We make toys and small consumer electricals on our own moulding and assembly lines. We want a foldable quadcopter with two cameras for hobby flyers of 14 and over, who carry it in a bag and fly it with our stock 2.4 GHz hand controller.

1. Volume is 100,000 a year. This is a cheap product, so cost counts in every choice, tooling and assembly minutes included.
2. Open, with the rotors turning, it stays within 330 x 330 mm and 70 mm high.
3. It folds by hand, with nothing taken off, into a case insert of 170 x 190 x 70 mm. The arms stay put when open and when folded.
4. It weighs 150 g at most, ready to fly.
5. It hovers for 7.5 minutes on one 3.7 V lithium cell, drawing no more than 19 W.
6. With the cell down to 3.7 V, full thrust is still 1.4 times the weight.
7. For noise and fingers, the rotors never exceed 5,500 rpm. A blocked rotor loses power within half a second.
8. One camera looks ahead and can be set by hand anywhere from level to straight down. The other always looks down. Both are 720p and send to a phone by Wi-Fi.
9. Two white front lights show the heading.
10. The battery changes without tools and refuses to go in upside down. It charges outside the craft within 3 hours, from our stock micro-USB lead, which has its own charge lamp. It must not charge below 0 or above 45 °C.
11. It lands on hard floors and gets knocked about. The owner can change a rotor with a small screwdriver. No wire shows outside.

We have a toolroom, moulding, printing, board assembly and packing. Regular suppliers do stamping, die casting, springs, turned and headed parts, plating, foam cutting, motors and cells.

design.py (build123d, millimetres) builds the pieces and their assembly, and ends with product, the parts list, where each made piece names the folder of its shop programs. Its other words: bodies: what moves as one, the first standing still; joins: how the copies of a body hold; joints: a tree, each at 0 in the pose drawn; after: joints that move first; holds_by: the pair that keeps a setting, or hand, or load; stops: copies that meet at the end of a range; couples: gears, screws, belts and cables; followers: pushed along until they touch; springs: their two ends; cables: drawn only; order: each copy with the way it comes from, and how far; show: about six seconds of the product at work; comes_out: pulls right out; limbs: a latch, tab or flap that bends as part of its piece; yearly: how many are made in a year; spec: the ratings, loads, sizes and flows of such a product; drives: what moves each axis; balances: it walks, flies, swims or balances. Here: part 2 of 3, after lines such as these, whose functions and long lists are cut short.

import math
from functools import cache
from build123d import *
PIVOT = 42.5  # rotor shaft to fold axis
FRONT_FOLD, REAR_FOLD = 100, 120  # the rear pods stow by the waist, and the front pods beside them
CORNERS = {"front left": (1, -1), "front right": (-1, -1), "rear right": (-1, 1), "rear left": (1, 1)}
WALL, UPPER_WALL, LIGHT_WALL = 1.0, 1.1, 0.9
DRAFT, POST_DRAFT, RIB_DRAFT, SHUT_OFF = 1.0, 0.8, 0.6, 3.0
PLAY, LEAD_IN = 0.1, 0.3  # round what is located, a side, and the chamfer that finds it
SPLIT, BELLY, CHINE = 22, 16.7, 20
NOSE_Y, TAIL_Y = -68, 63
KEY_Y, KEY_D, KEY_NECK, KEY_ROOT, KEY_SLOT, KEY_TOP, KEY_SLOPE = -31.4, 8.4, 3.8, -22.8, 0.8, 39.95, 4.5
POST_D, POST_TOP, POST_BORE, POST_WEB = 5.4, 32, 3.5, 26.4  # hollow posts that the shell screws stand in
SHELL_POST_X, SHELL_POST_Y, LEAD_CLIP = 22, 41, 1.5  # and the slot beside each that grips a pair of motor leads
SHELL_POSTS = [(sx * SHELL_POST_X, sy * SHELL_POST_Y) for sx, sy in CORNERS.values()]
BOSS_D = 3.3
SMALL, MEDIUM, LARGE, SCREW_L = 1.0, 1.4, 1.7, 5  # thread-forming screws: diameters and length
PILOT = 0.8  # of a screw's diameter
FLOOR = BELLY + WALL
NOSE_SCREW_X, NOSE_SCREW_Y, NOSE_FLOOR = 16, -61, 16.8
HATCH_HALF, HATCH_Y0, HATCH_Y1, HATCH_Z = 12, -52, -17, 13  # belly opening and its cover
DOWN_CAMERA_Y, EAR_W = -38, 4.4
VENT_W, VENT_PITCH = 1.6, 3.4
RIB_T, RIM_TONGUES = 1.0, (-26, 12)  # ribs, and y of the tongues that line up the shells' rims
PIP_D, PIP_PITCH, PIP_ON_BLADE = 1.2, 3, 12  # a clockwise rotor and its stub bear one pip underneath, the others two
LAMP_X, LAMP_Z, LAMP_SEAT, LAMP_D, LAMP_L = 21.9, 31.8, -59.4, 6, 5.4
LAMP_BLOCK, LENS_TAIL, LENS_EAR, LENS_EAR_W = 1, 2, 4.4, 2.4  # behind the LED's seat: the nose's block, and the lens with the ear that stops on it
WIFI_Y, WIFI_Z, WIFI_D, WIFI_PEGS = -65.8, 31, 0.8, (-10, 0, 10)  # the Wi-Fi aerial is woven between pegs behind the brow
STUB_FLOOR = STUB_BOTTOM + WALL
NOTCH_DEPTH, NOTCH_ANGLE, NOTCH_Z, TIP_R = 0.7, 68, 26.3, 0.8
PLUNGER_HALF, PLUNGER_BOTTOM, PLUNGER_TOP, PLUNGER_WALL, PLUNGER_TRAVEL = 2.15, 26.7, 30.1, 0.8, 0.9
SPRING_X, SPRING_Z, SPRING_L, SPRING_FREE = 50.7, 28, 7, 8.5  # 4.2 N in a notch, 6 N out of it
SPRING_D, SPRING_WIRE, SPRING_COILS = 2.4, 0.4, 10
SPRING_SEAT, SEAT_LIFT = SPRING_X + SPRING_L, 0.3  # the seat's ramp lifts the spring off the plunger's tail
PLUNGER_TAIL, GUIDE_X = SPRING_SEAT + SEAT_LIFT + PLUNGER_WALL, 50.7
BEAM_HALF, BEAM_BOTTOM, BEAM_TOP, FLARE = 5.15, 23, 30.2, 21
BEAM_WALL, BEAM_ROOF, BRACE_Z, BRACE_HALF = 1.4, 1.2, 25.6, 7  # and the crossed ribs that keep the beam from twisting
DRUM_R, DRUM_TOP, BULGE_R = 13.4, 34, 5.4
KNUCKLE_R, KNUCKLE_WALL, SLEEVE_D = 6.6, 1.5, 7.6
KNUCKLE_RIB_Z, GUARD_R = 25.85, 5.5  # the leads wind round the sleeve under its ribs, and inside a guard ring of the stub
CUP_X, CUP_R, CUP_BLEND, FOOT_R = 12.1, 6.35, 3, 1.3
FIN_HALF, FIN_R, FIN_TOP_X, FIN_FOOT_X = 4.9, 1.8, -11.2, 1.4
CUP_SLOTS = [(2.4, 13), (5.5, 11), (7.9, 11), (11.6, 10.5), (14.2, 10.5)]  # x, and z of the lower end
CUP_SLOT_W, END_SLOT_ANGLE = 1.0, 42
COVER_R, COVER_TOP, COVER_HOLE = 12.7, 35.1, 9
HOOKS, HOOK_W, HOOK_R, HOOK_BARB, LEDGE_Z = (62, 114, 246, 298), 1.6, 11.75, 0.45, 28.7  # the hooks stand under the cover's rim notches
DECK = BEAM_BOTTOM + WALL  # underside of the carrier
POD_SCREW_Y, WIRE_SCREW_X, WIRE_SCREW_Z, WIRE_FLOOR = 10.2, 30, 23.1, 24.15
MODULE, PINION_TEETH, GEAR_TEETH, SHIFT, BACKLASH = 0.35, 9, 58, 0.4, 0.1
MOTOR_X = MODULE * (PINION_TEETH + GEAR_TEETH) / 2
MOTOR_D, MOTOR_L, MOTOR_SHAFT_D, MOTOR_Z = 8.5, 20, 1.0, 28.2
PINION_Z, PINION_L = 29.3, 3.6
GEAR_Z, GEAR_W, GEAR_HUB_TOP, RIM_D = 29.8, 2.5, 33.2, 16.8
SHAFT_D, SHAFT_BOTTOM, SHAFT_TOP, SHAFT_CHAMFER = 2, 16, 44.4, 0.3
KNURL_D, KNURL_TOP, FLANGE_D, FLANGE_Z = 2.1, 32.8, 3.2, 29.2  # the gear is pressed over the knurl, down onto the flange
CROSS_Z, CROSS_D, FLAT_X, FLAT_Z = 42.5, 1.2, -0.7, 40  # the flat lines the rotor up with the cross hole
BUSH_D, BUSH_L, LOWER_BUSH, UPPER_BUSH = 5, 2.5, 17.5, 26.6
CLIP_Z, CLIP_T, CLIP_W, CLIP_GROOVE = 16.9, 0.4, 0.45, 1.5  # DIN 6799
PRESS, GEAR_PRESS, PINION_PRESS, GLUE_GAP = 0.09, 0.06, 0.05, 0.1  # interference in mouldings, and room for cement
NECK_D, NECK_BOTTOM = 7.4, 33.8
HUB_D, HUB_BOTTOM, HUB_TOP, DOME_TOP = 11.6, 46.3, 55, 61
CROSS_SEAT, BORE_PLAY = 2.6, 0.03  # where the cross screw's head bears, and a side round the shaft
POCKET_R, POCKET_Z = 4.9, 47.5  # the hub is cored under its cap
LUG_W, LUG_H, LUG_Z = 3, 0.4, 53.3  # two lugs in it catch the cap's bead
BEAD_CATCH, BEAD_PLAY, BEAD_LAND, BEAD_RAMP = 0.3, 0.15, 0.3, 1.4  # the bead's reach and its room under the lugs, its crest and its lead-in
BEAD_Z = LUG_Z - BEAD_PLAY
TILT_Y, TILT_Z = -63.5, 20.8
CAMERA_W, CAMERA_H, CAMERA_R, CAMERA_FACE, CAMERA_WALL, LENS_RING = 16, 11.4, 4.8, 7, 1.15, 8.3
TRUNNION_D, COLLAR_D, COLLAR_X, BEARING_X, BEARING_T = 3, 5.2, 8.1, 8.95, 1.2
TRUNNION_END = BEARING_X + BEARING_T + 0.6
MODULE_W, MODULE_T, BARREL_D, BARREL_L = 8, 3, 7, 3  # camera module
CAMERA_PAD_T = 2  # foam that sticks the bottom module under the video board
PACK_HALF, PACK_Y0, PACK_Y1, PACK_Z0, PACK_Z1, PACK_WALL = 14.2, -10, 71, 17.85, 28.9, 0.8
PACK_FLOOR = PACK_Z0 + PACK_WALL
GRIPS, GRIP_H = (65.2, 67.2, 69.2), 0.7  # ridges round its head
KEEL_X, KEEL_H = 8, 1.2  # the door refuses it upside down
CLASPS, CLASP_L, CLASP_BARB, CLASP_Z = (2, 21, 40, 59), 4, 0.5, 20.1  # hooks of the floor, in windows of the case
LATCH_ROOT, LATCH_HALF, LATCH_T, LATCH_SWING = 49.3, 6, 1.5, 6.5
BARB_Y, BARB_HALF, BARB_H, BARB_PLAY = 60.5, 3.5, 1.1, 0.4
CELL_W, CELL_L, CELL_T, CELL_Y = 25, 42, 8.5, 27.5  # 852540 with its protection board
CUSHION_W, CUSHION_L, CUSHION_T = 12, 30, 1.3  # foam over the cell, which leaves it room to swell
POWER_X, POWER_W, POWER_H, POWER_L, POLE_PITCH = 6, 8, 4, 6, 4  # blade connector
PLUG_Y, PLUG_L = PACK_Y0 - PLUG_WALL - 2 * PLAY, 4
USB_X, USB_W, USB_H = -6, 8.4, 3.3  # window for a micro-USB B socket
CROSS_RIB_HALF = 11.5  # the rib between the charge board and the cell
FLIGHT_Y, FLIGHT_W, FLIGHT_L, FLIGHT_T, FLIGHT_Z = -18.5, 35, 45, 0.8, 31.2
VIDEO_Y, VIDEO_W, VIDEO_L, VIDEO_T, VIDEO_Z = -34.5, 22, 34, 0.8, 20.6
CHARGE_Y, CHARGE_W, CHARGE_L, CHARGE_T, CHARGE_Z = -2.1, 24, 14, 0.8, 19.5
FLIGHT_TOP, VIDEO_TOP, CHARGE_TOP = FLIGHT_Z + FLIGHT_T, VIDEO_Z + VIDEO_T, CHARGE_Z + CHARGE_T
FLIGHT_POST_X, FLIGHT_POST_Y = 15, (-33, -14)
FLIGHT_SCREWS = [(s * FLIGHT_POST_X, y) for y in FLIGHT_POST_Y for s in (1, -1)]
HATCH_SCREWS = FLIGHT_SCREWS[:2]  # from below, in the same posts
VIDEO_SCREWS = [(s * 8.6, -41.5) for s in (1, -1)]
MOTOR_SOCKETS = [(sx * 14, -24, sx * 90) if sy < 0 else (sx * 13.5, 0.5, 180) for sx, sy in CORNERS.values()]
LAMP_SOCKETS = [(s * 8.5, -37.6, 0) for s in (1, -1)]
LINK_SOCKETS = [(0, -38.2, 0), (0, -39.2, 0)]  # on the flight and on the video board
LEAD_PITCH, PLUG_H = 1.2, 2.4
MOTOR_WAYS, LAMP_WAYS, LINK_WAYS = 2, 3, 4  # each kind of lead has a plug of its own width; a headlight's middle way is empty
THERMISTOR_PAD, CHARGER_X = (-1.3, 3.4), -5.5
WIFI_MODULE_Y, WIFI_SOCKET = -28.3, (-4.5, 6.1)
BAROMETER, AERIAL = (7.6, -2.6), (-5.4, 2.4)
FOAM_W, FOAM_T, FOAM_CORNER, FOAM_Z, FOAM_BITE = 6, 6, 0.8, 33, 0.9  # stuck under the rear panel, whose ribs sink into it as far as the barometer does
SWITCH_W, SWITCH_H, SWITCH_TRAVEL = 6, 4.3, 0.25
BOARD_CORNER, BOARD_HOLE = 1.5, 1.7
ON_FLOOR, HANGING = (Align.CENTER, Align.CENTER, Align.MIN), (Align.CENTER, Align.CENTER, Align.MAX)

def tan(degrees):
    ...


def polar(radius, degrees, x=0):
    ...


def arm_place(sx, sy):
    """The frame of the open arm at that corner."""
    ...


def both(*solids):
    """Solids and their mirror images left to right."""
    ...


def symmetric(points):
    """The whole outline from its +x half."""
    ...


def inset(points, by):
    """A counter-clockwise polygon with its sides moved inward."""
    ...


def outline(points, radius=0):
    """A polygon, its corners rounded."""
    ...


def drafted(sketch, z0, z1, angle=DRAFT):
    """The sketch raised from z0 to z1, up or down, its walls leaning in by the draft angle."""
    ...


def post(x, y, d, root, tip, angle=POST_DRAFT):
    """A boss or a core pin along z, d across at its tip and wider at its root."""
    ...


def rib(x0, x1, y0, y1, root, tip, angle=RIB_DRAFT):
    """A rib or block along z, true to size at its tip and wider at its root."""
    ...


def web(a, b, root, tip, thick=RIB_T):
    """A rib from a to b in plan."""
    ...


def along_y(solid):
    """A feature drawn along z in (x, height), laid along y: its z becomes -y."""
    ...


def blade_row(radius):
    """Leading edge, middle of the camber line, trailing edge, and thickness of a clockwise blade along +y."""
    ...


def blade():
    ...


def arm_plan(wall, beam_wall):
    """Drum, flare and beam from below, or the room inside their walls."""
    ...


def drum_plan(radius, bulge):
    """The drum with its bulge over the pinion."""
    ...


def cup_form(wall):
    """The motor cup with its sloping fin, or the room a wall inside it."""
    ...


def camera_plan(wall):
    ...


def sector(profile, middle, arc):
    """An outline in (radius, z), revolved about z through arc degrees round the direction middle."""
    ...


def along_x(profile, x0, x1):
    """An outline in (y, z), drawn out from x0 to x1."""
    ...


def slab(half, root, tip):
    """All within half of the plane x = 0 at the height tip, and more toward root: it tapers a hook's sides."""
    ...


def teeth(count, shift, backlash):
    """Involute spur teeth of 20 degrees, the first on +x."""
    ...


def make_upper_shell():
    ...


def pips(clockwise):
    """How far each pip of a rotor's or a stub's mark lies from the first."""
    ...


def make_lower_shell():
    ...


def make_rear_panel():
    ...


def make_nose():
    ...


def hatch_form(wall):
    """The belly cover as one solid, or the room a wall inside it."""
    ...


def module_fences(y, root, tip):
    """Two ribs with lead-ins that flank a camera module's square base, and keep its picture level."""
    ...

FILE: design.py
def make_belly_cover():
    with BuildPart() as cover:
        add(hatch_form(0))
        add(hatch_form(WALL), mode=Mode.SUBTRACT)
        with BuildSketch(Plane.XY.offset(BELLY - WALL)):  # ears
            with Locations((0, HATCH_SCREWS[0][1])):
                SlotCenterToCenter(2 * FLIGHT_POST_X, EAR_W)
                Rectangle(2 * HATCH_HALF + 1, 6, mode=Mode.SUBTRACT)
        extrude(amount=WALL)
        root = HATCH_Z + 0.5
        add([post(x, y, BOSS_D, root, VIDEO_Z) for x, y in VIDEO_SCREWS])
        for x, y, way, top in ((0, HATCH_Y1, -1, VIDEO_Z), (7, HATCH_Y0, 1, FLOOR), (-7, HATCH_Y0, 1, FLOOR)):  # tongues that locate it; the rear one carries the board
            add(rib(x - 2, x + 2, *sorted((y + way * 0.15, y + way * 1.15)), root + 0.3, top))
            add(rib(x - 1.5, x + 1.5, *sorted((y - way * 0.4, y + way * 0.6)), root + 0.3, BELLY))
        seat = HATCH_Z + 0.2 + BARREL_L  # of the bottom camera
        add([post(0, DOWN_CAMERA_Y, BARREL_D + 2.4, root, seat), *module_fences(DOWN_CAMERA_Y, root, seat + 1.8)])
        add(post(0, DOWN_CAMERA_Y, BARREL_D, seat + 0.05, seat - LEAD_IN, 45), mode=Mode.SUBTRACT)
        add([post(x, y, PILOT * MEDIUM, HATCH_Z + WALL, VIDEO_Z + 1, 0) for x, y in VIDEO_SCREWS], mode=Mode.SUBTRACT)
        with BuildSketch(Plane.XY.offset(HATCH_Z - 1)):
            with Locations((0, DOWN_CAMERA_Y)):
                Circle(BARREL_D / 2 + 0.05)
            with Locations(*HATCH_SCREWS):
                Circle(MEDIUM / 2 + 0.15)
            with Locations((0, -26)):  # vents
                with GridLocations(VENT_PITCH, 1, 6, 1):
                    SlotOverall(11, VENT_W, rotation=90)
            with Locations((0, -47)):
                with GridLocations(VENT_PITCH, 1, 6, 1):
                    SlotOverall(4.4, VENT_W, rotation=90)
        extrude(amount=6, mode=Mode.SUBTRACT)
    return cover.part


def make_headlight_lens():
    """It goes into the nose from behind, up to its ear; the LED's flange bears on z = 0."""
    rim = (LAMP_D / 2 - (3.2 + LENS_TAIL) * tan(RIB_DRAFT), 3.2)
    with BuildPart() as lens:
        with BuildSketch(Plane.XZ):
            with BuildLine():
                Polyline((0, 4.25), (0.9, 4.0), (1.5 + GLUE_GAP / 2, 3.0), (1.5 + GLUE_GAP / 2, 0), (1.95, 0), (2, -LENS_TAIL), (LAMP_D / 2, -LENS_TAIL), rim)
                TangentArc((0, LAMP_L), rim, tangent=(1, 0))
                Line((0, LAMP_L), (0, 4.25))
            make_face()
        revolve(axis=Axis.Z)
        add(rib(-LENS_EAR_W / 2, LENS_EAR_W / 2, -LENS_EAR, 0.6 - LAMP_D / 2, -LENS_TAIL, -LAMP_BLOCK))
    return lens.part


# Front camera, about its tilt axis

def capsule(wall):
    """The round back of the camera, or the room a wall inside it."""
    half = camera_plan(wall).face().split(Plane.XZ, keep=Keep.BOTTOM)
    return Solid.revolve(half.rotate(Axis.X, -90), 180, Axis.X)


def make_camera_housing():
    with BuildPart() as housing:
        add(along_y(drafted(camera_plan(0), 0, CAMERA_FACE)))
        fillet(housing.edges().group_by(Axis.Y)[0], 0.6)
        add(along_y(drafted(camera_plan(CAMERA_WALL), -0.1, CAMERA_FACE - 1.6)), mode=Mode.SUBTRACT)
        with BuildSketch(Plane.XY):  # trunnions with their collars
            wall, end = CAMERA_W / 2 - WALL + 0.05, TRUNNION_END
            Polygon((wall, 0), (end, 0), (end, TRUNNION_D / 2 - 0.3), (end - 0.3, TRUNNION_D / 2), (COLLAR_X, TRUNNION_D / 2), (COLLAR_X, COLLAR_D / 2), (wall, COLLAR_D / 2), align=None)
            mirror(about=Plane.YZ)
        revolve(axis=Axis.X)
        seat = CAMERA_FACE - 0.3 - BARREL_L
        add(both(along_y(rib(BARREL_D / 2 + 0.15, BARREL_D / 2 + 1.2, -2, 2, CAMERA_FACE - 1, seat))))  # the module lies on these
        add([along_y(fence) for fence in module_fences(0, CAMERA_FACE - 1, seat - 1.8)])
        with BuildSketch(Plane.XZ.offset(CAMERA_FACE - 0.25)):  # sunk oval round the lens
            Ellipse(6, 4.5)
        extrude(amount=1, mode=Mode.SUBTRACT)
        with Locations(Plane.XZ.offset(CAMERA_FACE - 0.25)):
            CounterSinkHole(BARREL_D / 2 + 0.05, LENS_RING / 2, 2, 120)
    return housing.part


def collar_notch():
    """The notches in the camera's back that the collars locate it by."""
    return Solid.make_cylinder(COLLAR_D / 2 + 0.05, CAMERA_W + 2, Plane.YZ.offset(-CAMERA_W / 2 - 1))


def make_camera_back():
    with BuildPart() as back:
        add(capsule(0))
        add([capsule(WALL), collar_notch()], mode=Mode.SUBTRACT)
        with BuildSketch(Plane.XZ):  # slot that the ribbon's 12.5 wide end passes
            with Locations((0, 2)):
                SlotOverall(13.2, 1.2)
        extrude(amount=-CAMERA_H, mode=Mode.SUBTRACT)
    return back.part


# Arm and pod

def notch(turn, far=NOTCH_ANGLE):
    """A detent notch in the knuckle; far is the angle of its flank toward the beam."""
    apex, side = KNUCKLE_R - NOTCH_DEPTH, math.copysign(1.5, turn)
    flanks = sorted([(apex + 1.5, -side * tan(NOTCH_ANGLE)), (apex + 1.5, side * tan(far))])
    return drafted(outline([(apex, 0), *flanks]), NOTCH_Z, BEAM_TOP + 1, -RIB_DRAFT).moved(Pos(PIVOT, 0) * Rot(0, 0, turn))


def make_arm():
    roof = BEAM_TOP - BEAM_ROOF
    with BuildPart() as arm:
        add(drafted(arm_plan(0, 0), BEAM_BOTTOM, BEAM_TOP))
        chamfer([e for e in arm.edges().group_by(Axis.Z)[-1] if e.center().X < PIVOT - 1], 0.35)
        drum = drafted(drum_plan(DRUM_R, BULGE_R + 0.1), BEAM_BOTTOM, DRUM_TOP)
        add(drum.fillet(0.35, drum.edges().group_by(Axis.Z)[-1]))
        add(post(PIVOT, 0, 2 * KNUCKLE_R - 0.15, BEAM_BOTTOM, BEAM_TOP))
        add([drafted(arm_plan(WALL, BEAM_WALL), BEAM_BOTTOM, roof), post(PIVOT, 0, 2 * (KNUCKLE_R - KNUCKLE_WALL), BEAM_BOTTOM, roof)], mode=Mode.SUBTRACT)
        add(drafted(drum_plan(DRUM_R - WALL - 0.13, BULGE_R - WALL - 0.1), roof - 0.1, DRUM_TOP + 0.1, -RIB_DRAFT), mode=Mode.SUBTRACT)
        # Inside
        add([post(PIVOT, 0, SLEEVE_D, roof + 0.1, BEAM_BOTTOM), post(WIRE_SCREW_X, 0, BOSS_D, roof + 0.1, WIRE_FLOOR)])
        side = BEAM_HALF - BEAM_WALL + 0.3
        add([web((WIRE_SCREW_X - BRACE_HALF, s * side), (WIRE_SCREW_X + BRACE_HALF, -s * side), roof + 0.2, BRACE_Z, BEAM_ROOF) for s in (1, -1)])
        add([web(polar(3.3, turn, PIVOT), polar(5.5, turn, PIVOT), roof + 0.2, KNUCKLE_RIB_Z) for turn in (0, 50, -50, FRONT_FOLD, -FRONT_FOLD)])  # behind the plunger's track
        add([web(polar(3.1, turn, PIVOT), polar(6.2, turn, PIVOT), roof + 0.2, KNUCKLE_RIB_Z, 2.4) for turn in (143, -143)])  # from the sleeve to the beam's walls
        boss = outline([(-BOSS_D / 2, POD_SCREW_Y - BOSS_D / 2), (BOSS_D / 2, POD_SCREW_Y - BOSS_D / 2), (BOSS_D / 2, DRUM_R - 0.6), (-BOSS_D / 2, DRUM_R - 0.6)], 0.5)
        add([drafted(boss, roof + 0.15, DECK + WALL).rotate(Axis.Z, turn) for turn in (0, 180)])
        ledge = [(HOOK_R + 0.05, LEDGE_Z), (DRUM_R - 0.6, LEDGE_Z), (DRUM_R - 0.6, LEDGE_Z + 2.4), (HOOK_R + 0.05, LEDGE_Z + 0.8)]
        add([sector(ledge, turn, 14) for turn in HOOKS])
        bores = [post(0, s * POD_SCREW_Y, PILOT * MEDIUM, DECK, BEAM_TOP, 0) for s in (1, -1)]
        bores += [post(WIRE_SCREW_X, 0, PILOT * MEDIUM, BEAM_BOTTOM, roof, 0), post(PIVOT, 0, POST_D + 0.25, BEAM_BOTTOM - 1, BEAM_TOP + 0.1)]
        add([*bores, *(notch(turn) for turn in (0, FRONT_FOLD, -FRONT_FOLD))], mode=Mode.SUBTRACT)
        add([notch(s * (REAR_FOLD + 2), 57) for s in (1, -1)], mode=Mode.SUBTRACT)  # these press a rear arm onto its stop
    return arm.part


def make_wire_cover():
    half = BEAM_HALF - BEAM_WALL - PLAY
    with BuildPart() as cover:
        add(drafted(outline([(FLARE + PLAY, -half), (PIVOT - 4.3, -half), (PIVOT - 4.3, half), (FLARE + PLAY, half)], 0.4), BEAM_BOTTOM, WIRE_FLOOR))
        add(drafted(outline([(WIRE_SCREW_X - 2.8, 0.1 - half), (WIRE_SCREW_X + 2.8, 0.1 - half), (WIRE_SCREW_X + 2.8, half - 0.1), (WIRE_SCREW_X - 2.8, half - 0.1)], 1), BEAM_BOTTOM, SPLIT + 0.3, 10))
        with Locations(Plane((WIRE_SCREW_X, 0, SPLIT + 0.3), z_dir=(0, 0, -1))):
            CounterBoreHole(MEDIUM / 2 + 0.15, 1.6, WIRE_SCREW_Z - SPLIT - 0.3)
    return cover.part


def cup_slots():
    """The cup's cooling slots: five right across it, and two in its round end."""
    slots = []
    for x, bottom in CUP_SLOTS:
        out = max(FIN_HALF + 0.2, math.sqrt(max(CUP_R ** 2 - (abs(x - CUP_X) - CUP_SLOT_W / 2) ** 2, 0))) + 0.1
        slots.append(rib(x - CUP_SLOT_W / 2, x + CUP_SLOT_W / 2, -out, out, DECK + 1, bottom))
    end = rib(CUP_R - 2, CUP_R - 0.1, -CUP_SLOT_W / 2, CUP_SLOT_W / 2, DECK + 1, bottom)
    return slots + [end.moved(Pos(CUP_X, 0) * Rot(0, 0, s * END_SLOT_ANGLE)) for s in (1, -1)]


def make_motor_cup():
    with BuildPart() as cup:
        add(cup_form(0))
        with BuildSketch(Plane.XY.offset(BEAM_BOTTOM)):  # the flange shuts the drum from below
            add(arm_plan(WALL + PLAY, BEAM_WALL + PLAY))
            split(bisect_by=Plane.YZ.offset(FLARE), keep=Keep.BOTTOM)
            with Locations((0, POD_SCREW_Y), (0, -POD_SCREW_Y)):
                Circle(MEDIUM / 2 + 0.15, mode=Mode.SUBTRACT)
        extrude(amount=WALL)
        add(cup_form(LIGHT_WALL), mode=Mode.SUBTRACT)
        add([rib(MOTOR_X + 0.45, MOTOR_X + 1.35, y0, y0 + 2.7, 0.8, MOTOR_Z - MOTOR_L - 0.4) for y0 in (2.6, -5.3)])  # keep the motor from being knocked out
        add(cup_slots(), mode=Mode.SUBTRACT)
    return cup.part


def lead_slit():
    """The slit in the motor's seat that its leads come up through."""
    return rib(MOTOR_X + 2, MOTOR_X + 7, -1.1, 1.1, BEAM_TOP, LOWER_BUSH, SHUT_OFF)


def make_carrier():
    middle, top, reach, flank = DECK + WALL / 2, UPPER_BUSH + BUSH_L - 0.1, POD_SCREW_Y + BOSS_D / 2, BOSS_D / 2 + PLAY
    with BuildPart() as carrier:
        with BuildSketch(Plane.XY.offset(DECK)):
            RectangleRounded(2 * (flank + WALL), 2 * reach, 0.4)
            Rectangle(MOTOR_X, 5, align=(Align.MIN, Align.CENTER))
            with Locations((0, POD_SCREW_Y), (0, -POD_SCREW_Y)):
                Circle(MEDIUM / 2 + 0.15, mode=Mode.SUBTRACT)
        extrude(amount=WALL)
        for x, d, z0, z1 in ((0, BUSH_D + 2.1, LOWER_BUSH + 0.1, top), (MOTOR_X, MOTOR_D + 1.9, MOTOR_Z - MOTOR_L / 2, MOTOR_Z + 0.8)):
            with BuildSketch(Plane.XZ):
                Polygon((x, z0), (x + d / 2, z0), (x + d / 2 + 0.07, middle), (x + d / 2, z1), (x, z1), align=None)
            revolve(axis=Axis((x, 0, 0), (0, 0, 1)))
        add(web((2.5, 0), (MOTOR_X - 4.5, 0), middle, MOTOR_Z))
        add([web((-flank - 0.3, y), (flank + 0.3, y), middle, DECK + 2.6) for y in (reach - BOSS_D - 0.65, BOSS_D + 0.65 - reach)])
        gable = along_x(symmetric([(reach - 0.5, middle), (reach - 0.6, DECK + 2), (3.6, MOTOR_Z + 0.3)]), 0, 5)
        add(both((gable & rib(flank + 0.05, flank + RIB_T, -reach, reach, DECK, top)).solid()))  # ribs that flank the arm's bosses
        add([post(0, 0, 3.8, z, middle) for z in (LOWER_BUSH, top)], mode=Mode.SUBTRACT)
        for z0, z1 in ((LOWER_BUSH + BUSH_L, LOWER_BUSH + 0.1), (UPPER_BUSH, top)):  # eight-sided bush seats, whose flats give, with lead-ins
            with BuildSketch(Plane.XY.offset(z0)):
                RegularPolygon((BUSH_D - PRESS) / 2, 8, major_radius=False, rotation=22.5)
            extrude(amount=z1 - z0, mode=Mode.SUBTRACT)
            add(post(0, 0, BUSH_D - 0.2, z1, z1 - math.copysign(0.4, z1 - z0), 45), mode=Mode.SUBTRACT)
        with BuildSketch(Plane.XZ):  # seat of an 8.5 x 20 motor, which the slit makes a sprung collar
            seat, z0 = MOTOR_X + (MOTOR_D - PRESS) / 2, MOTOR_Z - MOTOR_L / 2
            Polygon((MOTOR_X, z0), (seat + 0.35, z0), (seat + 0.065, z0 + 0.4), (seat, MOTOR_Z - 3), (seat, MOTOR_Z), (MOTOR_X + 3, MOTOR_Z), (MOTOR_X + 3, top + 1), (MOTOR_X, top + 1), align=None)
        revolve(axis=Axis((MOTOR_X, 0, 0), (0, 0, 1)), mode=Mode.SUBTRACT)
        add(lead_slit(), mode=Mode.SUBTRACT)
    return carrier.part


def cover_hooks(profile):
    """A profile in (radius, z) at each hook of the gear cover."""
    hook = (sector(profile, 90, 30) & slab(HOOK_W / 2, COVER_TOP + 1, LEDGE_Z - 2)).solid()
    return [hook.rotate(Axis.Z, turn - 90) for turn in HOOKS]


def make_gear_cover():
    with BuildPart() as cover:
        add(drafted(drum_plan(COVER_R, BULGE_R - 0.55), DRUM_TOP, COVER_TOP))
        fillet(cover.edges().group_by(Axis.Z)[-1], 0.6)
        with BuildSketch(Plane.XZ):  # raised ring round the neck
            Polygon((0, COVER_TOP), (5.8, COVER_TOP), (5.4, COVER_TOP + 0.4), (0, COVER_TOP + 0.4), align=None)
        revolve(axis=Axis.Z)
        with BuildSketch(Plane.XY.offset(DRUM_TOP)):
            Circle(COVER_HOLE / 2)
            with PolarLocations(0, 8):
                add(outline([(6.5, -1.05), (9.1, -1.55), (9.1, 1.55), (6.5, 1.05)], 0.4))
            with Locations((MOTOR_X, 0)):
                Circle(0.9)
        extrude(amount=2, mode=Mode.SUBTRACT)
        add(cover_hooks([(HOOK_R - 0.08, DRUM_TOP - 0.5), (COVER_R + 1, DRUM_TOP - 0.5), (COVER_R + 1, COVER_TOP + 0.5), (HOOK_R - 0.12, COVER_TOP + 0.5)]), mode=Mode.SUBTRACT)
        # Hooks and locating lips
        catch = LEDGE_Z - 0.05
        add(cover_hooks([(HOOK_R - 0.97, DRUM_TOP + 0.4), (HOOK_R - 0.8, catch - 1.3), (HOOK_R, catch - 1.3), (HOOK_R + HOOK_BARB, catch - 0.3), (HOOK_R + HOOK_BARB, catch), (HOOK_R, catch), (HOOK_R - 0.07, DRUM_TOP + 0.4)]))
        for x, radius, turn, arc in ((0, DRUM_R - WALL - 0.2, 180, 60), (MOTOR_X, BULGE_R - WALL - 0.15, 0, 150)):
            lip = [(radius - 0.95, DRUM_TOP + 0.1), (radius - 0.9, DRUM_TOP - 1), (radius - 0.25, DRUM_TOP - 1), (radius, DRUM_TOP - 0.6), (radius, DRUM_TOP + 0.1)]
            add(sector(lip, turn, arc).moved(Pos(x, 0)))
    return cover.part


def plunger_room():
    """The pocket that keeps the spring captive in the plunger, and the slot in its tail for the spring's seat."""
    inner, slot = PLUNGER_HALF - PLUNGER_WALL - 0.05, RIB_T / 2 + 0.15
    return [rib(SPRING_X, SPRING_SEAT + SEAT_LIFT, -inner, inner, PLUNGER_BOTTOM - 1, PLUNGER_TOP - PLUNGER_WALL, 0),
            rib(SPRING_SEAT - PLUNGER_TRAVEL, PLUNGER_TAIL, -slot, slot, PLUNGER_BOTTOM - 1, PLUNGER_TOP)]


def make_detent_plunger():
    centre = PIVOT + KNUCKLE_R - NOTCH_DEPTH + TIP_R / math.sin(math.radians(NOTCH_ANGLE))
    point = centre - TIP_R * math.sqrt(2)
    side = [(point + PLUNGER_HALF, PLUNGER_HALF), (PLUNGER_TAIL, PLUNGER_HALF)]
    with BuildSketch() as plan:
        Polygon(*((x, -y) for x, y in side), *reversed(side), (point, 0), align=None)
        fillet(plan.vertices().sort_by(Axis.X)[0], TIP_R)
    with BuildPart() as plunger:
        add(drafted(plan.sketch, PLUNGER_BOTTOM, PLUNGER_TOP, RIB_DRAFT))
        add(plunger_room(), mode=Mode.SUBTRACT)
    return plunger.part


def make_detent_spring():
    with BuildPart() as spring:
        Cylinder(SPRING_D / 2, SPRING_L, align=ON_FLOOR)
        Hole(SPRING_D / 2 - SPRING_WIRE)
    return spring.part


def make_main_gear():
    with BuildPart() as gear:
        with BuildSketch(Plane.XY.offset(GEAR_Z)):
            add(teeth(GEAR_TEETH, -SHIFT, BACKLASH))
        extrude(amount=GEAR_W)
        add(post(0, 0, RIM_D, GEAR_Z + GEAR_W + 0.1, GEAR_Z - 0.1), mode=Mode.SUBTRACT)
        with BuildSketch(Plane.XY.offset(GEAR_Z)):  # spokes
            with PolarLocations(5, 6):
                Rectangle(7.6, 1.3)
        extrude(amount=1.3)
        add(post(0, 0, 4.6, GEAR_Z, GEAR_HUB_TOP))
        with Locations(Plane((0, 0, GEAR_Z), z_dir=(0, 0, -1))):
            CounterSinkHole((KNURL_D - GEAR_PRESS) / 2, KNURL_D / 2 + 0.25, counter_sink_angle=90)
    return gear.part


def make_pinion():
    with BuildPart() as pinion:
        with BuildSketch():
            add(teeth(PINION_TEETH, SHIFT, 0))
        extrude(amount=PINION_L)
        with Locations(Plane((0, 0, 0), z_dir=(0, 0, -1))):
            CounterSinkHole((MOTOR_SHAFT_D - PINION_PRESS) / 2, MOTOR_SHAFT_D / 2 + 0.25, counter_sink_angle=90)
    return pinion.part


def shaft_profile(d):
    """The shaft's half section, with journals d across."""
    radius, end, knurl, flange = d / 2, SHAFT_D / 2 - SHAFT_CHAMFER, KNURL_D / 2, FLANGE_D / 2
    corners = [(0, SHAFT_BOTTOM), (end, SHAFT_BOTTOM), (radius, SHAFT_BOTTOM + radius - end), (radius, FLANGE_Z), (flange, FLANGE_Z), (flange, GEAR_Z),
               (knurl, GEAR_Z), (knurl, KNURL_TOP), (radius, KNURL_TOP), (radius, SHAFT_TOP - radius + end), (end, SHAFT_TOP), (0, SHAFT_TOP)]
    return list(dict.fromkeys(corners))


def make_rotor_shaft():
    with BuildPart() as shaft:
        with BuildSketch(Plane.XZ):
            Polygon(*shaft_profile(SHAFT_D), align=None)
        revolve(axis=Axis.Z)
        with BuildSketch(Plane.XY.offset(CLIP_Z)):
            Circle(SHAFT_D)
            Circle(CLIP_GROOVE / 2, mode=Mode.SUBTRACT)
        extrude(amount=CLIP_W, mode=Mode.SUBTRACT)
        add(rib(-SHAFT_D, FLAT_X, -SHAFT_D, SHAFT_D, SHAFT_TOP + 1, FLAT_Z, 0), mode=Mode.SUBTRACT)
        with Locations(Location((0, 0, CROSS_Z), (0, 90, 0))):
            Hole(CROSS_D / 2)
    return shaft.part


# Rotor

def cross_hole(reach):
    """The seat and pilot hole of the cross screw, from reach outside the neck."""
    side = Plane((0, 0, CROSS_Z), x_dir=(0, 1, 0), z_dir=(-1, 0, 0)).location
    return post(0, 0, 2.3, NECK_D / 2 + reach, CROSS_SEAT).fuse(post(0, 0, PILOT * SMALL, CROSS_SEAT + 1, CROSS_SEAT - SCREW_L - 0.55, 0)).moved(side)


def hub_lugs(profile):
    """A profile in (radius, z) at both lugs in a rotor's hub."""
    lug = (sector(profile, 90, 90) & slab(LUG_W / 2, HUB_BOTTOM - 2, HUB_TOP)).solid()
    return [lug.rotate(Axis.Z, turn) for turn in (90, -90)]


def lug_windows(more):
    """The room under the lugs, open through the hub's floor, and more into the walls."""
    return hub_lugs([(POCKET_R - 1, HUB_BOTTOM - 0.5), (POCKET_R + 0.1 + more, HUB_BOTTOM - 0.5), (POCKET_R + 0.02 + more, LUG_Z + more), (POCKET_R - LUG_H - 0.15, LUG_Z + more)])

def rotor(hand):
    """A two-blade rotor: hand is 1 if it turns clockwise, seen from above, and -1 if not."""
    with BuildPart() as marked:
        add(blade())
        for step in pips(hand > 0):
            _, middle, _, _ = blade_row(PIP_ON_BLADE + step)
            add(post(middle.X, middle.Y, PIP_D, middle.Z + 0.1, middle.Z - 1.1, 10))
    first = marked.solid() if hand > 0 else marked.solid().mirror(Plane.YZ)
    with BuildPart() as bore:  # for the shaft's end with its flat
        radius = SHAFT_D / 2 + BORE_PLAY
        with BuildSketch(Plane.XZ):
            Polygon((0, NECK_BOTTOM), (radius + LEAD_IN, NECK_BOTTOM), (radius, NECK_BOTTOM + LEAD_IN), (radius, SHAFT_TOP), (0, SHAFT_TOP), align=None)
        revolve(axis=Axis.Z)
        add(rib(-SHAFT_D, FLAT_X - BORE_PLAY, -SHAFT_D, SHAFT_D, SHAFT_TOP + 1, FLAT_Z + 0.3, 0), mode=Mode.SUBTRACT)
    with BuildPart() as piece:
        with BuildSketch(Plane.XZ):
            Polygon((0, NECK_BOTTOM), (NECK_D / 2 - 0.15, NECK_BOTTOM), (NECK_D / 2 + 0.08, HUB_BOTTOM - 0.3), (HUB_D / 2 - 0.3, HUB_BOTTOM), (HUB_D / 2 + 0.14, HUB_BOTTOM + 0.4), (HUB_D / 2, HUB_TOP), (0, HUB_TOP), align=None)
        revolve(axis=Axis.Z)
        add([first, first.rotate(Axis.Z, 180)])
        with BuildSketch(Plane.XZ):
            Polygon((0, POCKET_Z), (POCKET_R - 0.08, POCKET_Z), (POCKET_R, HUB_TOP - LEAD_IN), (POCKET_R + 0.2, HUB_TOP), (0, HUB_TOP), align=None)
        revolve(axis=Axis.Z, mode=Mode.SUBTRACT)
        add(hub_lugs([(POCKET_R - LUG_H, LUG_Z), (POCKET_R + 0.2, LUG_Z), (POCKET_R + 0.2, LUG_Z + 1.5), (POCKET_R - LUG_H, LUG_Z + 0.4)]))
        add([*lug_windows(0), bore.solid(), cross_hole(1)], mode=Mode.SUBTRACT)
    return piece.part


def make_clockwise_rotor():
    return rotor(1)


def make_anticlockwise_rotor():
    return rotor(-1)


def make_dome_cap():
    radius, neck, crest, foot = HUB_D / 2, POCKET_R - LUG_H - 0.02, POCKET_R - LUG_H + BEAD_CATCH, BEAD_Z - BEAD_LAND - BEAD_RAMP
    room = neck - WALL
    bead = [(neck - 0.05, foot), (crest, BEAD_Z - BEAD_LAND), (crest, BEAD_Z), (neck, BEAD_Z)]
    with BuildPart() as cap:
        with BuildSketch(Plane.XZ):
            with BuildLine():
                Polyline((room, DOME_TOP - radius + 0.6), (room + 0.05, foot), *bead, (neck, HUB_TOP), (radius, HUB_TOP), (radius - 0.01, DOME_TOP - radius + 0.1))
                TangentArc((0, DOME_TOP), (radius - 0.01, DOME_TOP - radius + 0.1), tangent=(1, 0))
                Line((0, DOME_TOP), (0, DOME_TOP - 1.3))
                TangentArc((0, DOME_TOP - 1.3), (room, DOME_TOP - radius + 0.6), tangent=(1, 0))
            make_face()
        revolve(axis=Axis.Z)
    return cap.part


# Pack

def pack_plan(wall):
    return outline(inset(symmetric([(PACK_HALF, PACK_Y0), (PACK_HALF, PACK_Y1)]), wall), max(1.3 - wall, 0.3))


def pack_windows():
    """Openings in the case's rim for the blade socket, the USB socket and the latch."""
    return [rib(x - w / 2, x + w / 2, y - 1.5, y + 1.5, PACK_Z0, top, SHUT_OFF) for x, w, y, top in (
        (POWER_X, POWER_W + 0.2, PACK_Y0, CHARGE_TOP + POWER_H + 0.1), (USB_X, USB_W, PACK_Y0, CHARGE_TOP + USB_H), (0, 2 * LATCH_HALF + 0.6, PACK_Y1, PACK_Z0 + LATCH_T + 4))]


def clasp_windows(reach):
    """The windows in the case's +x wall, from reach outside it."""
    return [Solid.make_box(PACK_WALL + reach + 0.1, CLASP_L + 0.8, 1.4, Plane((PACK_HALF - PACK_WALL - 0.1, y - CLASP_L / 2 - 0.4, CLASP_Z - 0.05))) for y in CLASPS]


def clasps(profile):
    """A profile in (out of the case's inner wall, z) at each hook of the pack's floor."""
    clasp = along_x([(PACK_HALF - PACK_WALL + out, z) for out, z in profile], -CLASP_L, CLASP_L) & slab(CLASP_L / 2, PACK_Z0 - 1, CLASP_Z + 2)
    return both(*(clasp.solid().moved(Pos(0, y) * Rot(0, 0, -90)) for y in CLASPS))


def clasp_notches(more):
    """The room under the hooks' barbs, open through the floor's edge, and more into the hooks."""
    return clasps([(-0.05 - more, PACK_Z0 - 0.5), (PACK_WALL + 0.4, PACK_Z0 - 0.5), (PACK_WALL + 0.2, CLASP_Z + more), (-0.05 - more, CLASP_Z + more)])


def make_pack_case():
    roof = PACK_Z1 - PACK_WALL
    with BuildPart() as case:
        add(drafted(pack_plan(0), PACK_FLOOR, PACK_Z1, RIB_DRAFT))
        fillet(case.edges().group_by(Axis.Z)[-1], 1)
        for y in GRIPS:
            ridge = rib(-PACK_HALF - GRIP_H, PACK_HALF + GRIP_H, y - 0.4, y + 0.4, PACK_FLOOR, PACK_Z1 + GRIP_H)
            add(ridge.fillet(1.5, ridge.edges().group_by(Axis.Z)[-1].filter_by(Axis.Y)))
        keel = web((KEEL_X, PACK_Y0 + 1.2), (KEEL_X, TAIL_Y), PACK_Z1 - 0.1, PACK_Z1 + KEEL_H)
        add(keel.chamfer(0.6, None, keel.edges().group_by(Axis.Z)[-1].sort_by(Axis.Y)[:1]))
        with BuildPart(mode=Mode.SUBTRACT) as room:
            add(drafted(pack_plan(PACK_WALL), PACK_FLOOR, roof, RIB_DRAFT))
            fillet(room.edges().group_by(Axis.Z)[-1], 0.3)
        add(both(rib(CHARGE_W / 2 - 0.8, PACK_HALF - 0.6, CHARGE_Y - 0.5, CHARGE_Y + 0.5, roof + 0.2, CHARGE_TOP)))  # hold the board down
        add(rib(-8, 8, CELL_Y + CELL_L / 2 + 0.5, CELL_Y + CELL_L / 2 + 1.3, roof + 0.2, PACK_FLOOR + 3))  # stop behind the cell
        add([*pack_windows(), *both(*clasp_windows(1))], mode=Mode.SUBTRACT)
        with BuildSketch(Plane.XY.offset(roof - 0.1)):  # vents over the charger
            with Locations(*((CHARGER_X + k * VENT_PITCH, CHARGE_Y + 1) for k in (-1, 0, 1))):
                SlotOverall(10, VENT_W, rotation=90)
        extrude(amount=PACK_WALL + 1, mode=Mode.SUBTRACT)
    return case.part


def make_pack_floor():
    tip = PACK_Y1 + 0.5
    with BuildPart() as floor:
        add(drafted(pack_plan(0), PACK_FLOOR, PACK_Z0))
        chamfer(floor.edges().group_by(Axis.Z)[0], LEAD_IN)
        root = PACK_FLOOR - 0.2
        add(clasps([(-0.8, root), (-0.05, root), (-0.05, CLASP_Z), (CLASP_BARB, CLASP_Z), (CLASP_BARB, CLASP_Z + 0.3), (-0.1, CLASP_Z + 1.25), (-0.8, CLASP_Z + 1.25)]))
        add(clasp_notches(0), mode=Mode.SUBTRACT)
        add(both(rib(CHARGE_W / 2 - 0.8, CHARGE_W / 2, CHARGE_Y - 6, CHARGE_Y + 6, root, CHARGE_Z)))  # the board lies on these
        add(both(rib(CHARGE_W / 2 + PLAY, CHARGE_W / 2 + 0.9, CHARGE_Y - 6, CHARGE_Y - 2, root, CHARGE_TOP)))
        behind = CHARGE_Y + CHARGE_L / 2 + PLAY
        add(rib(-CROSS_RIB_HALF, CROSS_RIB_HALF, behind, behind + RIB_T, root, CHARGE_TOP + 1))  # takes the plugs' push, and keeps board and cell apart
        add(both(rib(LATCH_HALF, LATCH_HALF + 1, LATCH_ROOT, tip, PACK_FLOOR + 1, PACK_Z0 - 1, 0)), mode=Mode.SUBTRACT)  # free the latch
        back = [(LATCH_ROOT - 0.3, PACK_FLOOR - 0.1), (tip, PACK_FLOOR - 0.1), (tip, PACK_Z0 + LATCH_T), (LATCH_ROOT, PACK_Z0 + LATCH_T)]
        barb = [(BARB_Y - 2.4, PACK_Z0 + 0.1), (BARB_Y - 0.4, PACK_Z0 - BARB_H), (BARB_Y, PACK_Z0 - BARB_H), (BARB_Y + 0.02, PACK_Z0 + 0.1)]
        thumb = [(PACK_Y1 - 1, PACK_Z0), (PACK_Y1 - 0.6, PACK_Z0 - 1), (tip, PACK_Z0 - 1), (tip, PACK_FLOOR), (PACK_Y1 - 1, PACK_FLOOR)]
        add([along_x(barb, -BARB_HALF, BARB_HALF), *(along_x(profile, -LATCH_HALF, LATCH_HALF) for profile in (back, thumb))])
    return floor.part


def pad_of_foam(width, length, thick):
    with BuildPart() as foam:
        with BuildSketch():
            RectangleRounded(width, length, FOAM_CORNER)
        extrude(amount=thick)
    return foam.part


def make_cell_cushion():
    return pad_of_foam(CUSHION_W, CUSHION_L, CUSHION_T)


def make_camera_pad():
    return pad_of_foam(FOAM_W, FOAM_W, CAMERA_PAD_T)


def make_barometer_foam():
    return pad_of_foam(FOAM_W, FOAM_W, FOAM_T)


# Bare boards

def bare_board(width, length, thick, centre_y=0, screws=()):
    with BuildPart() as board:
        with BuildSketch():
            RectangleRounded(width, length, BOARD_CORNER)
            if screws:
                with Locations(*((x, y - centre_y) for x, y in screws)):
                    Circle(BOARD_HOLE / 2, mode=Mode.SUBTRACT)
        extrude(amount=thick)
    return board.part


def make_flight_board():
    return bare_board(FLIGHT_W, FLIGHT_L, FLIGHT_T, FLIGHT_Y, FLIGHT_SCREWS)


def make_video_board():
    return bare_board(VIDEO_W, VIDEO_L, VIDEO_T, VIDEO_Y, VIDEO_SCREWS)


def make_charge_board():
    return bare_board(CHARGE_W, CHARGE_L, CHARGE_T)



def make_screw(d):
    with BuildPart() as screw:
        with BuildSketch(Plane.XZ):
            Polygon((0, -SCREW_L), (0.1 * d, -SCREW_L), (d / 2, 0.8 * d - SCREW_L), (d / 2, 0), (0.95 * d, 0), (0.95 * d, 0.48 * d), (0.65 * d, 0.83 * d), (0, 0.83 * d), align=None)
        revolve(axis=Axis.Z)
        with BuildSketch(Plane.XY.offset(0.35 * d)):  # cross recess
            Rectangle(d, 0.25 * d)
            Rectangle(0.25 * d, d)
        extrude(amount=d, mode=Mode.SUBTRACT)
    return screw.part


def make_motor_can():
    with BuildPart() as can:
        Cylinder(MOTOR_D / 2, MOTOR_L, align=HANGING)
        fillet(can.edges().group_by(Axis.Z)[-1], 0.4)
        Cylinder(1.5, 0.5, align=ON_FLOOR)  # nose of the front bearing
        with Locations((0, 0, -MOTOR_L)):
            Cylinder(MOTOR_D / 2 - 0.5, 0.8, mode=Mode.SUBTRACT)  # the rear cap lies inside the rim
        with Locations((0, 0, 0.5)):
            Hole(MOTOR_SHAFT_D / 2 + 0.03, MOTOR_L - 1.5)
    return can.part


def make_motor_shaft():
    with BuildPart() as shaft:
        with Locations((0, 0, 5)):
            Cylinder(MOTOR_SHAFT_D / 2, MOTOR_L + 2, align=HANGING)
        chamfer(shaft.edges().group_by(Axis.Z)[-1], 0.1)
    return shaft.part


def make_bush():
    with BuildPart() as bush:
        Cylinder(BUSH_D / 2, BUSH_L, align=ON_FLOOR)
        Hole(SHAFT_D / 2 + 0.02)
        chamfer(bush.edges().filter_by(GeomType.CIRCLE), 0.2)
    return bush.part


def make_e_clip():
    with BuildPart() as clip:
        with BuildSketch():
            Circle(2)
            Circle(CLIP_GROOVE / 2, mode=Mode.SUBTRACT)
            Polygon((0, -0.55), (2.1, -0.9), (2.1, 0.9), (0, 0.55), align=None, mode=Mode.SUBTRACT)
        extrude(amount=CLIP_T)
    return clip.part


def make_o_ring():
    with BuildPart() as ring:
        Torus(TRUNNION_D / 2 + 0.5, 0.5)
    return ring.part


def make_led():
    with BuildPart() as led:
        Cylinder(1.5, 5.16, align=ON_FLOOR)
        fillet(led.edges().group_by(Axis.Z)[-1], 1.45)
        Cylinder(1.9, 1, align=ON_FLOOR)
        with GridLocations(2.5, 1, 2, 1):
            Box(0.5, 0.5, 4, align=HANGING)
    return led.part


def make_camera_module():
    """Sensor base and lens barrel; the barrel's front is z = 0 and looks along +z."""
    with BuildPart() as module:
        Cylinder(BARREL_D / 2, BARREL_L, align=HANGING)
        with Locations((0, 0, -BARREL_L)):
            Box(MODULE_W, MODULE_W, MODULE_T, align=HANGING)
        Hole(BARREL_D / 2 - 0.2, 1)
    return module.part


def make_camera_lens():
    with BuildPart() as lens:
        with BuildSketch(Plane.XZ):
            with BuildLine():
                Polyline((0, 0), (0, -1), (BARREL_D / 2 - 0.22, -1), (BARREL_D / 2 - 0.22, 0), (2.3, -0.3), (2.3, -0.55), (1.7, -0.55))
                TangentArc((0, 0), (1.7, -0.55), tangent=(1, 0))
            make_face()
        revolve(axis=Axis.Z)
    return lens.part


def make_pouch_cell():
    with BuildPart() as cell:
        Box(CELL_W, CELL_L, CELL_T, align=ON_FLOOR)
        fillet(cell.edges().filter_by(Axis.Y), 1.5)
        with Locations((0, -CELL_L / 2, 4)):  # the terrace that the protection board is taped on
            Box(CELL_W, 6, CELL_T, align=ON_FLOOR, mode=Mode.SUBTRACT)
    return cell.part


def make_blade_socket():
    """Its mouth is y = 0 and faces -y."""
    with BuildPart() as socket:
        Box(POWER_W, POWER_L, POWER_H, align=(Align.CENTER, Align.MIN, Align.MIN))
        with Locations((0, 0, POWER_H / 2)):
            with GridLocations(POLE_PITCH, 1, 2, 1):
                Box(0.5, 10, 2.4, mode=Mode.SUBTRACT)
    return socket.part


def make_blade_plug():
    """Its right-angled blades rise inside the housing to the flight board."""
    with BuildPart() as plug:
        Box(POWER_W, PLUG_L, FLIGHT_Z - CHARGE_TOP, align=(Align.CENTER, Align.MAX, Align.MIN))
        fillet(plug.edges().filter_by(Axis.Z), 0.4)
        with Locations((0, 0, POWER_H / 2)):
            with GridLocations(POLE_PITCH, 1, 2, 1):
                Box(0.5, 5.6, 2.2, align=(Align.CENTER, Align.MIN, Align.CENTER))
    return plug.part


def plug_plan(ways, play):
    """A lead plug from above, keyed by one cut corner."""
    half = ways * LEAD_PITCH / 2 + 0.3 + play
    return outline([(-half, -2 - play), (half, -2 - play), (half, 0.7 + play), (half - 0.6, 1.3 + play), (-half, 1.3 + play)])


def make_lead_socket(ways):
    with BuildPart() as socket:
        with Locations((0, -0.25)):
            Box(ways * LEAD_PITCH + 1.8, 4.5, 1.4, align=ON_FLOOR)
        add(drafted(plug_plan(ways, 0), 0.3, 2, 0), mode=Mode.SUBTRACT)
    return socket.part


def make_lead_plug(ways):
    with BuildPart() as plug:
        add(drafted(plug_plan(ways, 0.01), 0.3, PLUG_H, 0))
    return plug.part


def make_switch_body():
    with BuildPart() as body:
        Box(SWITCH_W, SWITCH_W, 3.5, align=ON_FLOOR)
        with GridLocations(1, 4.5, 1, 2):  # terminals
            Box(9, 0.7, 0.3, align=ON_FLOOR)
        with Locations((0, 0, 3.5)):
            Hole(1.8, 1.3)
    return body.part


def make_switch_button():
    with BuildPart() as button:
        with Locations((0, 0, SWITCH_H)):
            Cylinder(1.75, 1.6, align=HANGING)
        chamfer(button.edges().group_by(Axis.Z)[-1], 0.15)
    return button.part


# Places

ARMS = [arm_place(*corner) for corner in CORNERS.values()]
CLOCKWISE = [sx * sy > 0 for sx, sy in CORNERS.values()]
FOLDS = [FRONT_FOLD if sy < 0 else REAR_FOLD for _, sy in CORNERS.values()]
CAMERA = Pos(0, TILT_Y, TILT_Z)
FORWARD, DOWNWARD = Rot(90, 0, 0), Rot(180, 0, 0)  # where they turn +z to
FRONT_MODULE = CAMERA * Pos(0, 0.3 - CAMERA_FACE, 0) * FORWARD
DOWN_MODULE = Pos(0, DOWN_CAMERA_Y, HATCH_Z + 0.2) * DOWNWARD
LEAD_PLACES, LAMP_PLACES = ([Pos(x, y, FLIGHT_TOP) * Rot(0, 0, turn) for x, y, turn in sockets] for sockets in (MOTOR_SOCKETS, LAMP_SOCKETS))
LINK_PLACES = [Pos(x, y, z) * Rot(0, 0, turn) for (x, y, turn), z in zip(LINK_SOCKETS, (FLIGHT_TOP, VIDEO_TOP))]

if __name__ == "__main__":
    arm, wire_cover, cup, carrier, gear_cover = make_arm(), make_wire_cover(), make_motor_cup(), make_carrier(), make_gear_cover()
    plunger, spring = make_detent_plunger(), make_detent_spring()
    gear, pinion, shaft, bush, clip = make_main_gear(), make_pinion(), make_rotor_shaft(), make_bush(), make_e_clip()
    can, motor_shaft, clockwise, anticlockwise = make_motor_can(), make_motor_shaft(), make_clockwise_rotor(), make_anticlockwise_rotor()
    dome = make_dome_cap()
    lens, led, o_ring, module, glass = make_headlight_lens(), make_led(), make_o_ring(), make_camera_module(), make_camera_lens()
    lead_socket, lamp_socket, link_socket = (make_lead_socket(ways) for ways in (MOTOR_WAYS, LAMP_WAYS, LINK_WAYS))
    lead_plug, lamp_plug, link_plug = (make_lead_plug(ways) for ways in (MOTOR_WAYS, LAMP_WAYS, LINK_WAYS))
    small, medium, large = make_screw(SMALL), make_screw(MEDIUM), make_screw(LARGE)
    assembly = Compound(children=[
        make_lower_shell(),  # Lower shell-1
        make_upper_shell(),  # Upper shell-1
        make_rear_panel(),  # Rear panel-1
        make_nose(),  # Nose-1
        make_belly_cover(),  # Belly cover-1
        *[Pos(s * LAMP_X, LAMP_SEAT, LAMP_Z) * FORWARD * lens for s in (1, -1)],  # Headlight lens
        *[Pos(s * LAMP_X, LAMP_SEAT + 1, LAMP_Z) * FORWARD * led for s in (1, -1)],  # Headlight LED
        CAMERA * make_camera_housing(),  # Camera housing-1
        CAMERA * make_camera_back(),  # Camera back-1
        *[CAMERA * Pos(s * (COLLAR_X + BEARING_X) / 2, 0, 0) * Rot(0, 90, 0) * o_ring for s in (1, -1)],  # Friction ring
        *[place * module for place in (FRONT_MODULE, DOWN_MODULE)],  # Camera module
        *[place * glass for place in (FRONT_MODULE, DOWN_MODULE)],  # Camera lens
        *[place * arm for place in ARMS],  # Arm
        *[place * wire_cover for place in ARMS],  # Wire cover
        *[place * cup for place in ARMS],  # Motor cup
        *[place * carrier for place in ARMS],  # Carrier
        *[place * gear_cover for place in ARMS],  # Gear cover
        *[place * plunger for place in ARMS],  # Detent plunger
        *[place * Pos(SPRING_X, 0, SPRING_Z) * Rot(0, 90, 0) * spring for place in ARMS],  # Detent spring
        *[place * Pos(MOTOR_X, 0, MOTOR_Z) * can for place in ARMS],  # Motor
        *[place * Pos(MOTOR_X, 0, MOTOR_Z) * motor_shaft for place in ARMS],  # Motor shaft
        *[place * Pos(MOTOR_X, 0, PINION_Z) * pinion for place in ARMS],  # Pinion
        *[place * gear for place in ARMS],  # Main gear
        *[place * shaft for place in ARMS],  # Rotor shaft
        *[place * Pos(0, 0, z) * bush for place in ARMS for z in (UPPER_BUSH, LOWER_BUSH)],  # Bush
        *[place * Pos(0, 0, CLIP_Z + 0.02) * clip for place in ARMS],  # E-clip
        *[place * clockwise for place, hand in zip(ARMS, CLOCKWISE) if hand],  # Clockwise rotor
        *[place * anticlockwise for place, hand in zip(ARMS, CLOCKWISE) if not hand],  # Anticlockwise rotor
        *[place * dome for place in ARMS],  # Dome cap
        Pos(0, FLIGHT_Y, FLIGHT_Z) * make_flight_board(),  # Flight board-1
        Pos(0, VIDEO_Y, VIDEO_Z) * make_video_board(),  # Video board-1
        Pos(*BAROMETER, FOAM_Z) * make_barometer_foam(),  # Barometer foam-1
        Pos(0, DOWN_CAMERA_Y, VIDEO_Z - CAMERA_PAD_T) * make_camera_pad(),  # Camera pad-1
        Pos(0, KEY_Y, FLIGHT_TOP) * make_switch_body(),  # Power switch-1
        Pos(0, KEY_Y, FLIGHT_TOP) * make_switch_button(),  # Switch button-1
        *[place * lead_socket for place in LEAD_PLACES],  # Lead socket
        *[place * lead_plug for place in LEAD_PLACES],  # Lead plug
        *[place * lamp_socket for place in LAMP_PLACES],  # Lamp socket
        *[place * lamp_plug for place in LAMP_PLACES],  # Lamp plug
        *[place * link_socket for place in LINK_PLACES],  # Link socket
        *[place * link_plug for place in LINK_PLACES],  # Link plug
        Pos(POWER_X, PLUG_Y, CHARGE_TOP) * make_blade_plug(),  # Battery plug-1
        make_pack_floor(),  # Pack floor-1
        make_pack_case(),  # Pack case-1
        Pos(0, CELL_Y, PACK_FLOOR) * make_pouch_cell(),  # Battery cell-1
        Pos(0, CELL_Y, PACK_FLOOR + CELL_T) * make_cell_cushion(),  # Cell cushion-1
        Pos(0, CHARGE_Y, CHARGE_Z) * make_charge_board(),  # Charge board-1
        Pos(POWER_X, PACK_Y0 + 0.2, CHARGE_TOP) * make_blade_socket(),  # Pack socket-1
        *[place * Pos(0, s * POD_SCREW_Y, BEAM_BOTTOM) * DOWNWARD * medium for place in ARMS for s in (1, -1)],  # Pod screw
        *[place * Pos(WIRE_SCREW_X, 0, WIRE_SCREW_Z) * DOWNWARD * medium for place in ARMS],  # Arm screw
        *[place * Pos(-CROSS_SEAT, 0, CROSS_Z) * Rot(0, -90, 0) * small for place in ARMS],  # Rotor screw
        *[place * Pos(PIVOT, 0, POST_WEB) * DOWNWARD * large for place in ARMS],  # Pivot screw
        *[Pos(x, y, POST_WEB) * DOWNWARD * large for x, y in SHELL_POSTS],  # Shell screw
        *[Pos(s * NOSE_SCREW_X, NOSE_SCREW_Y, NOSE_FLOOR) * DOWNWARD * medium for s in (1, -1)],  # Nose screw
        *[Pos(x, y, BELLY - WALL) * DOWNWARD * medium for x, y in HATCH_SCREWS],  # Belly screw
        *[Pos(x, y, FLIGHT_TOP) * medium for x, y in FLIGHT_SCREWS],  # Flight board screw
        *[Pos(x, y, VIDEO_TOP) * medium for x, y in VIDEO_SCREWS],  # Video board screw
    ])


# Product

UP, DOWN, FRONT, BACK = [0, 0, 1], [0, 0, -1], [0, -1, 0], [0, 1, 0]
GREY, DARK = "#707174 plastic", "#4d4e51 plastic"
MOTOR = "coreless motor 8.5 x 20, shaft 1, 3.7 V, 59000 rpm, 0.36 ohm"
CAMERA_UNIT = "camera module 720p, 8 x 8 x 6, 2.8 V, with lens and 24-way ribbon"
SWITCH = "tactile switch 6 x 6 x 4.3, surface mount, 2.5 N"
FRONT_PARKED, REAR_PARKED, FRONT_ASIDE = 108, 106, 128  # turns of the rotors that lay the blades side by side along the folded craft, and let them pass


def at(place, x=0, y=0, z=0):
    return [round(v, 3) for v in (place * Pos(x, y, z)).position]


def way(place, x=0, y=0, z=0):
    return [round(b - a, 3) for a, b in zip(at(place), at(place, x, y, z))]


def copies(name, *numbers):
    return [f"{name}-{n}" for n in numbers]


def made(name, material, finish, **more):
    return {name: {"folder": name.lower().replace(" ", "_"), "material": material, "finish": finish, **more}}


def bought(name, sold_as, material, finish, grams, **more):
    return {name: {"bought": sold_as, "material": material, "finish": finish, "grams": grams, **more}}


def screws(d, *names):
    return {name: {"bought": f"TAPPING {d:g}x{SCREW_L}"} for name in names}


def put(names, source=None, travel=20):
    return {"put": names, "from": source, "travel": travel} if source else {"put": names}


def cable(d, finish, *points):
    return {"d": d, "finish": finish, "through": [list(p) for p in points]}


def plug_end(place, ways, k):
    """A point just before a plug, and where lead k enters it."""
    x = (k - (ways - 1) / 2) * LEAD_PITCH
    return ("frame", at(place, x, -4.2, PLUG_H - 0.5), way(place, y=1)), ("frame", at(place, x, -2, PLUG_H - 0.5), way(place, y=1))


def motor_lead(k, lead):
    """From the motor's cap up the cup, through the carrier's slit, under the beam's ribs, down round the pivot, and through a clip to the flight board.

    Folding draws 9 mm of it from an arch that stands beside the detent, between the guard ring and the clip.
    """
    (name, (sx, sy)), place = list(CORNERS.items())[k], ARMS[k]
    arm, out, beside, low = f"{name} arm", -sx * sy, 0.8 * lead, STUB_FLOOR + 0.45
    side, along = out * (0.9 * lead - 0.45), way(place, x=1)
    pod = [(arm, at(place, MOTOR_X - 1.8, side * 2, MOTOR_Z - MOTOR_L + 0.4), DOWN), (arm, at(place, MOTOR_X - 1.8, side * 2, 6.5), DOWN),
           (arm, at(place, MOTOR_X + 1.5, side * 1.5, 3.1), along), *((arm, at(place, MOTOR_X + 4.85, side, z), UP) for z in (6.5, 15, 22.8)),
           (arm, at(place, 20, side + out * 0.5, 26.4), way(place, 1, out * 0.3)), *((arm, at(place, x, side + out * 2.6, WIRE_FLOOR + 0.5), along) for x in (26.5, WIRE_SCREW_X + 2))]
    knuckle = [(body, at(place, *polar(4.45, out * turn, PIVOT), z + beside), way(place, *polar(1, out * heading), slope))
               for body, turn, heading, z, slope in ((arm, 132, 30, 24.2, -0.35), ("frame", 76, -5, low + 0.1, -0.2))]
    arch = [("frame", at(place, x, out * (y + beside), z), way(place, dx, out * dy, dz)) for x, y, z, dx, dy, dz in (
        (48, 4.3, low + 0.2, 1, 0, 0.1), (51.3, 4.3, 25.3, 0, 0, 1), (51.3, 4.3, 26.9, 0, 0, 1), (54.6, 4.3, 30.2, 1, 0, 0), (57.9, 4.5, 26.6, 0, 0.1, -1),
        (61.5, 5.6, 22.7, 1, 0.3, 0), (65.7, 6.5, 22.7, 1, 0, 0))]
    x = SHELL_POST_X - POST_D / 2 - 0.5 - 0.7 * lead
    clip = ("frame", [sx * x, sy * SHELL_POST_Y, 22.7], [0, -sy, 0])
    rise = [(x + 2.8, -32, 24.5, 0.4, 1, 0.5), (x + 4, -25.5 + 1.2 * lead, 30.5, 0, 0.4, 1)] if sy < 0 else [(x - 0.6, 26, 22.7, 0, -1, 0), (x - 1.2, 12, 29.5, -0.3, -1, 0.9)]
    colours = ("white", "black") if CLOCKWISE[k] else ("red", "blue")
    return cable(0.8, f"{colours[lead]} plastic", *pod, *knuckle, *arch, clip, *(("frame", [sx * x, y, z], [sx * dx, dy, dz]) for x, y, z, dx, dy, dz in rise),
                 *plug_end(LEAD_PLACES[k], MOTOR_WAYS, lead))


def lamp_lead(k, lead):
    s, shift = (1, -1)[k], lead - 0.5
    leg = [s * LAMP_X + 2.5 * shift, LAMP_SEAT + 5, LAMP_Z]
    slack = [("frame", [s * x + shift, y + s * shift, z], heading) for x, y, z, heading in ((19.5, -50.5, 29, [-s, 0.5, -1.2]), (14.5, -49.5, 27, [-s, 0, 0]), (10, -47.5, 31, [-s * 0.6, 0.6, 1]))]
    return cable(0.6, ("red plastic", "black plastic")[lead], ("frame", leg, BACK), *slack, *plug_end(LAMP_PLACES[k], LAMP_WAYS, lead * (LAMP_WAYS - 1)))


def link_lead(lead):
    start = [(body, point, FRONT) for body, point, _ in reversed(plug_end(LINK_PLACES[0], LINK_WAYS, lead))]
    loop = ("frame", [start[0][1][0], -49, 29], DOWN)
    return cable(0.6, f"{('red', 'black', 'yellow', 'white')[lead]} plastic", *start, loop, *plug_end(LINK_PLACES[1], LINK_WAYS, lead))


def cell_lead(d, colour, x, y):
    """From the cell's protection board down to a pad of the charge board."""
    bend = [("pack", [x, y + 5.4 - along, CHARGE_TOP + up], [0, -up, -along]) for along, up in (polar(5.4, turn) for turn in (90, 45, 0))]
    return cable(d, colour, ("pack", [x, CELL_Y - CELL_L / 2 + 3, bend[0][1][2]], FRONT), *bend)


def ribbon(*points):
    return cable(0.3, "#b5651d plastic", *((body, [0, y, z], heading) for body, y, z, heading in points))


def wifi_aerial():
    """A thin coaxial lead from the module's socket to the brow, where its last 28 mm are bare of screen."""
    x, y, z = WIFI_SOCKET[0], WIFI_MODULE_Y + WIFI_SOCKET[1], VIDEO_TOP + 2.9
    lead = [([x, y, z], [-1, 0, 0]), ([-11, -28, z + 0.4], FRONT), ([-11.5, -50, z + 1], [0, -1, 0.1]), ([-14, -61, WIFI_Z - 0.7], [0, -1, 0.3])]
    woven = [([x, WIFI_Y, WIFI_Z - 0.22 * (-1) ** k], [1, 0, 0]) for k, x in enumerate(WIFI_PEGS)]
    return cable(WIFI_D, "grey plastic", *(("frame", *point) for point in (*lead, *woven)))


def rotor_copy(k):
    return f"{'Clockwise' if CLOCKWISE[k] else 'Anticlockwise'} rotor-{CLOCKWISE[:k + 1].count(CLOCKWISE[k])}"
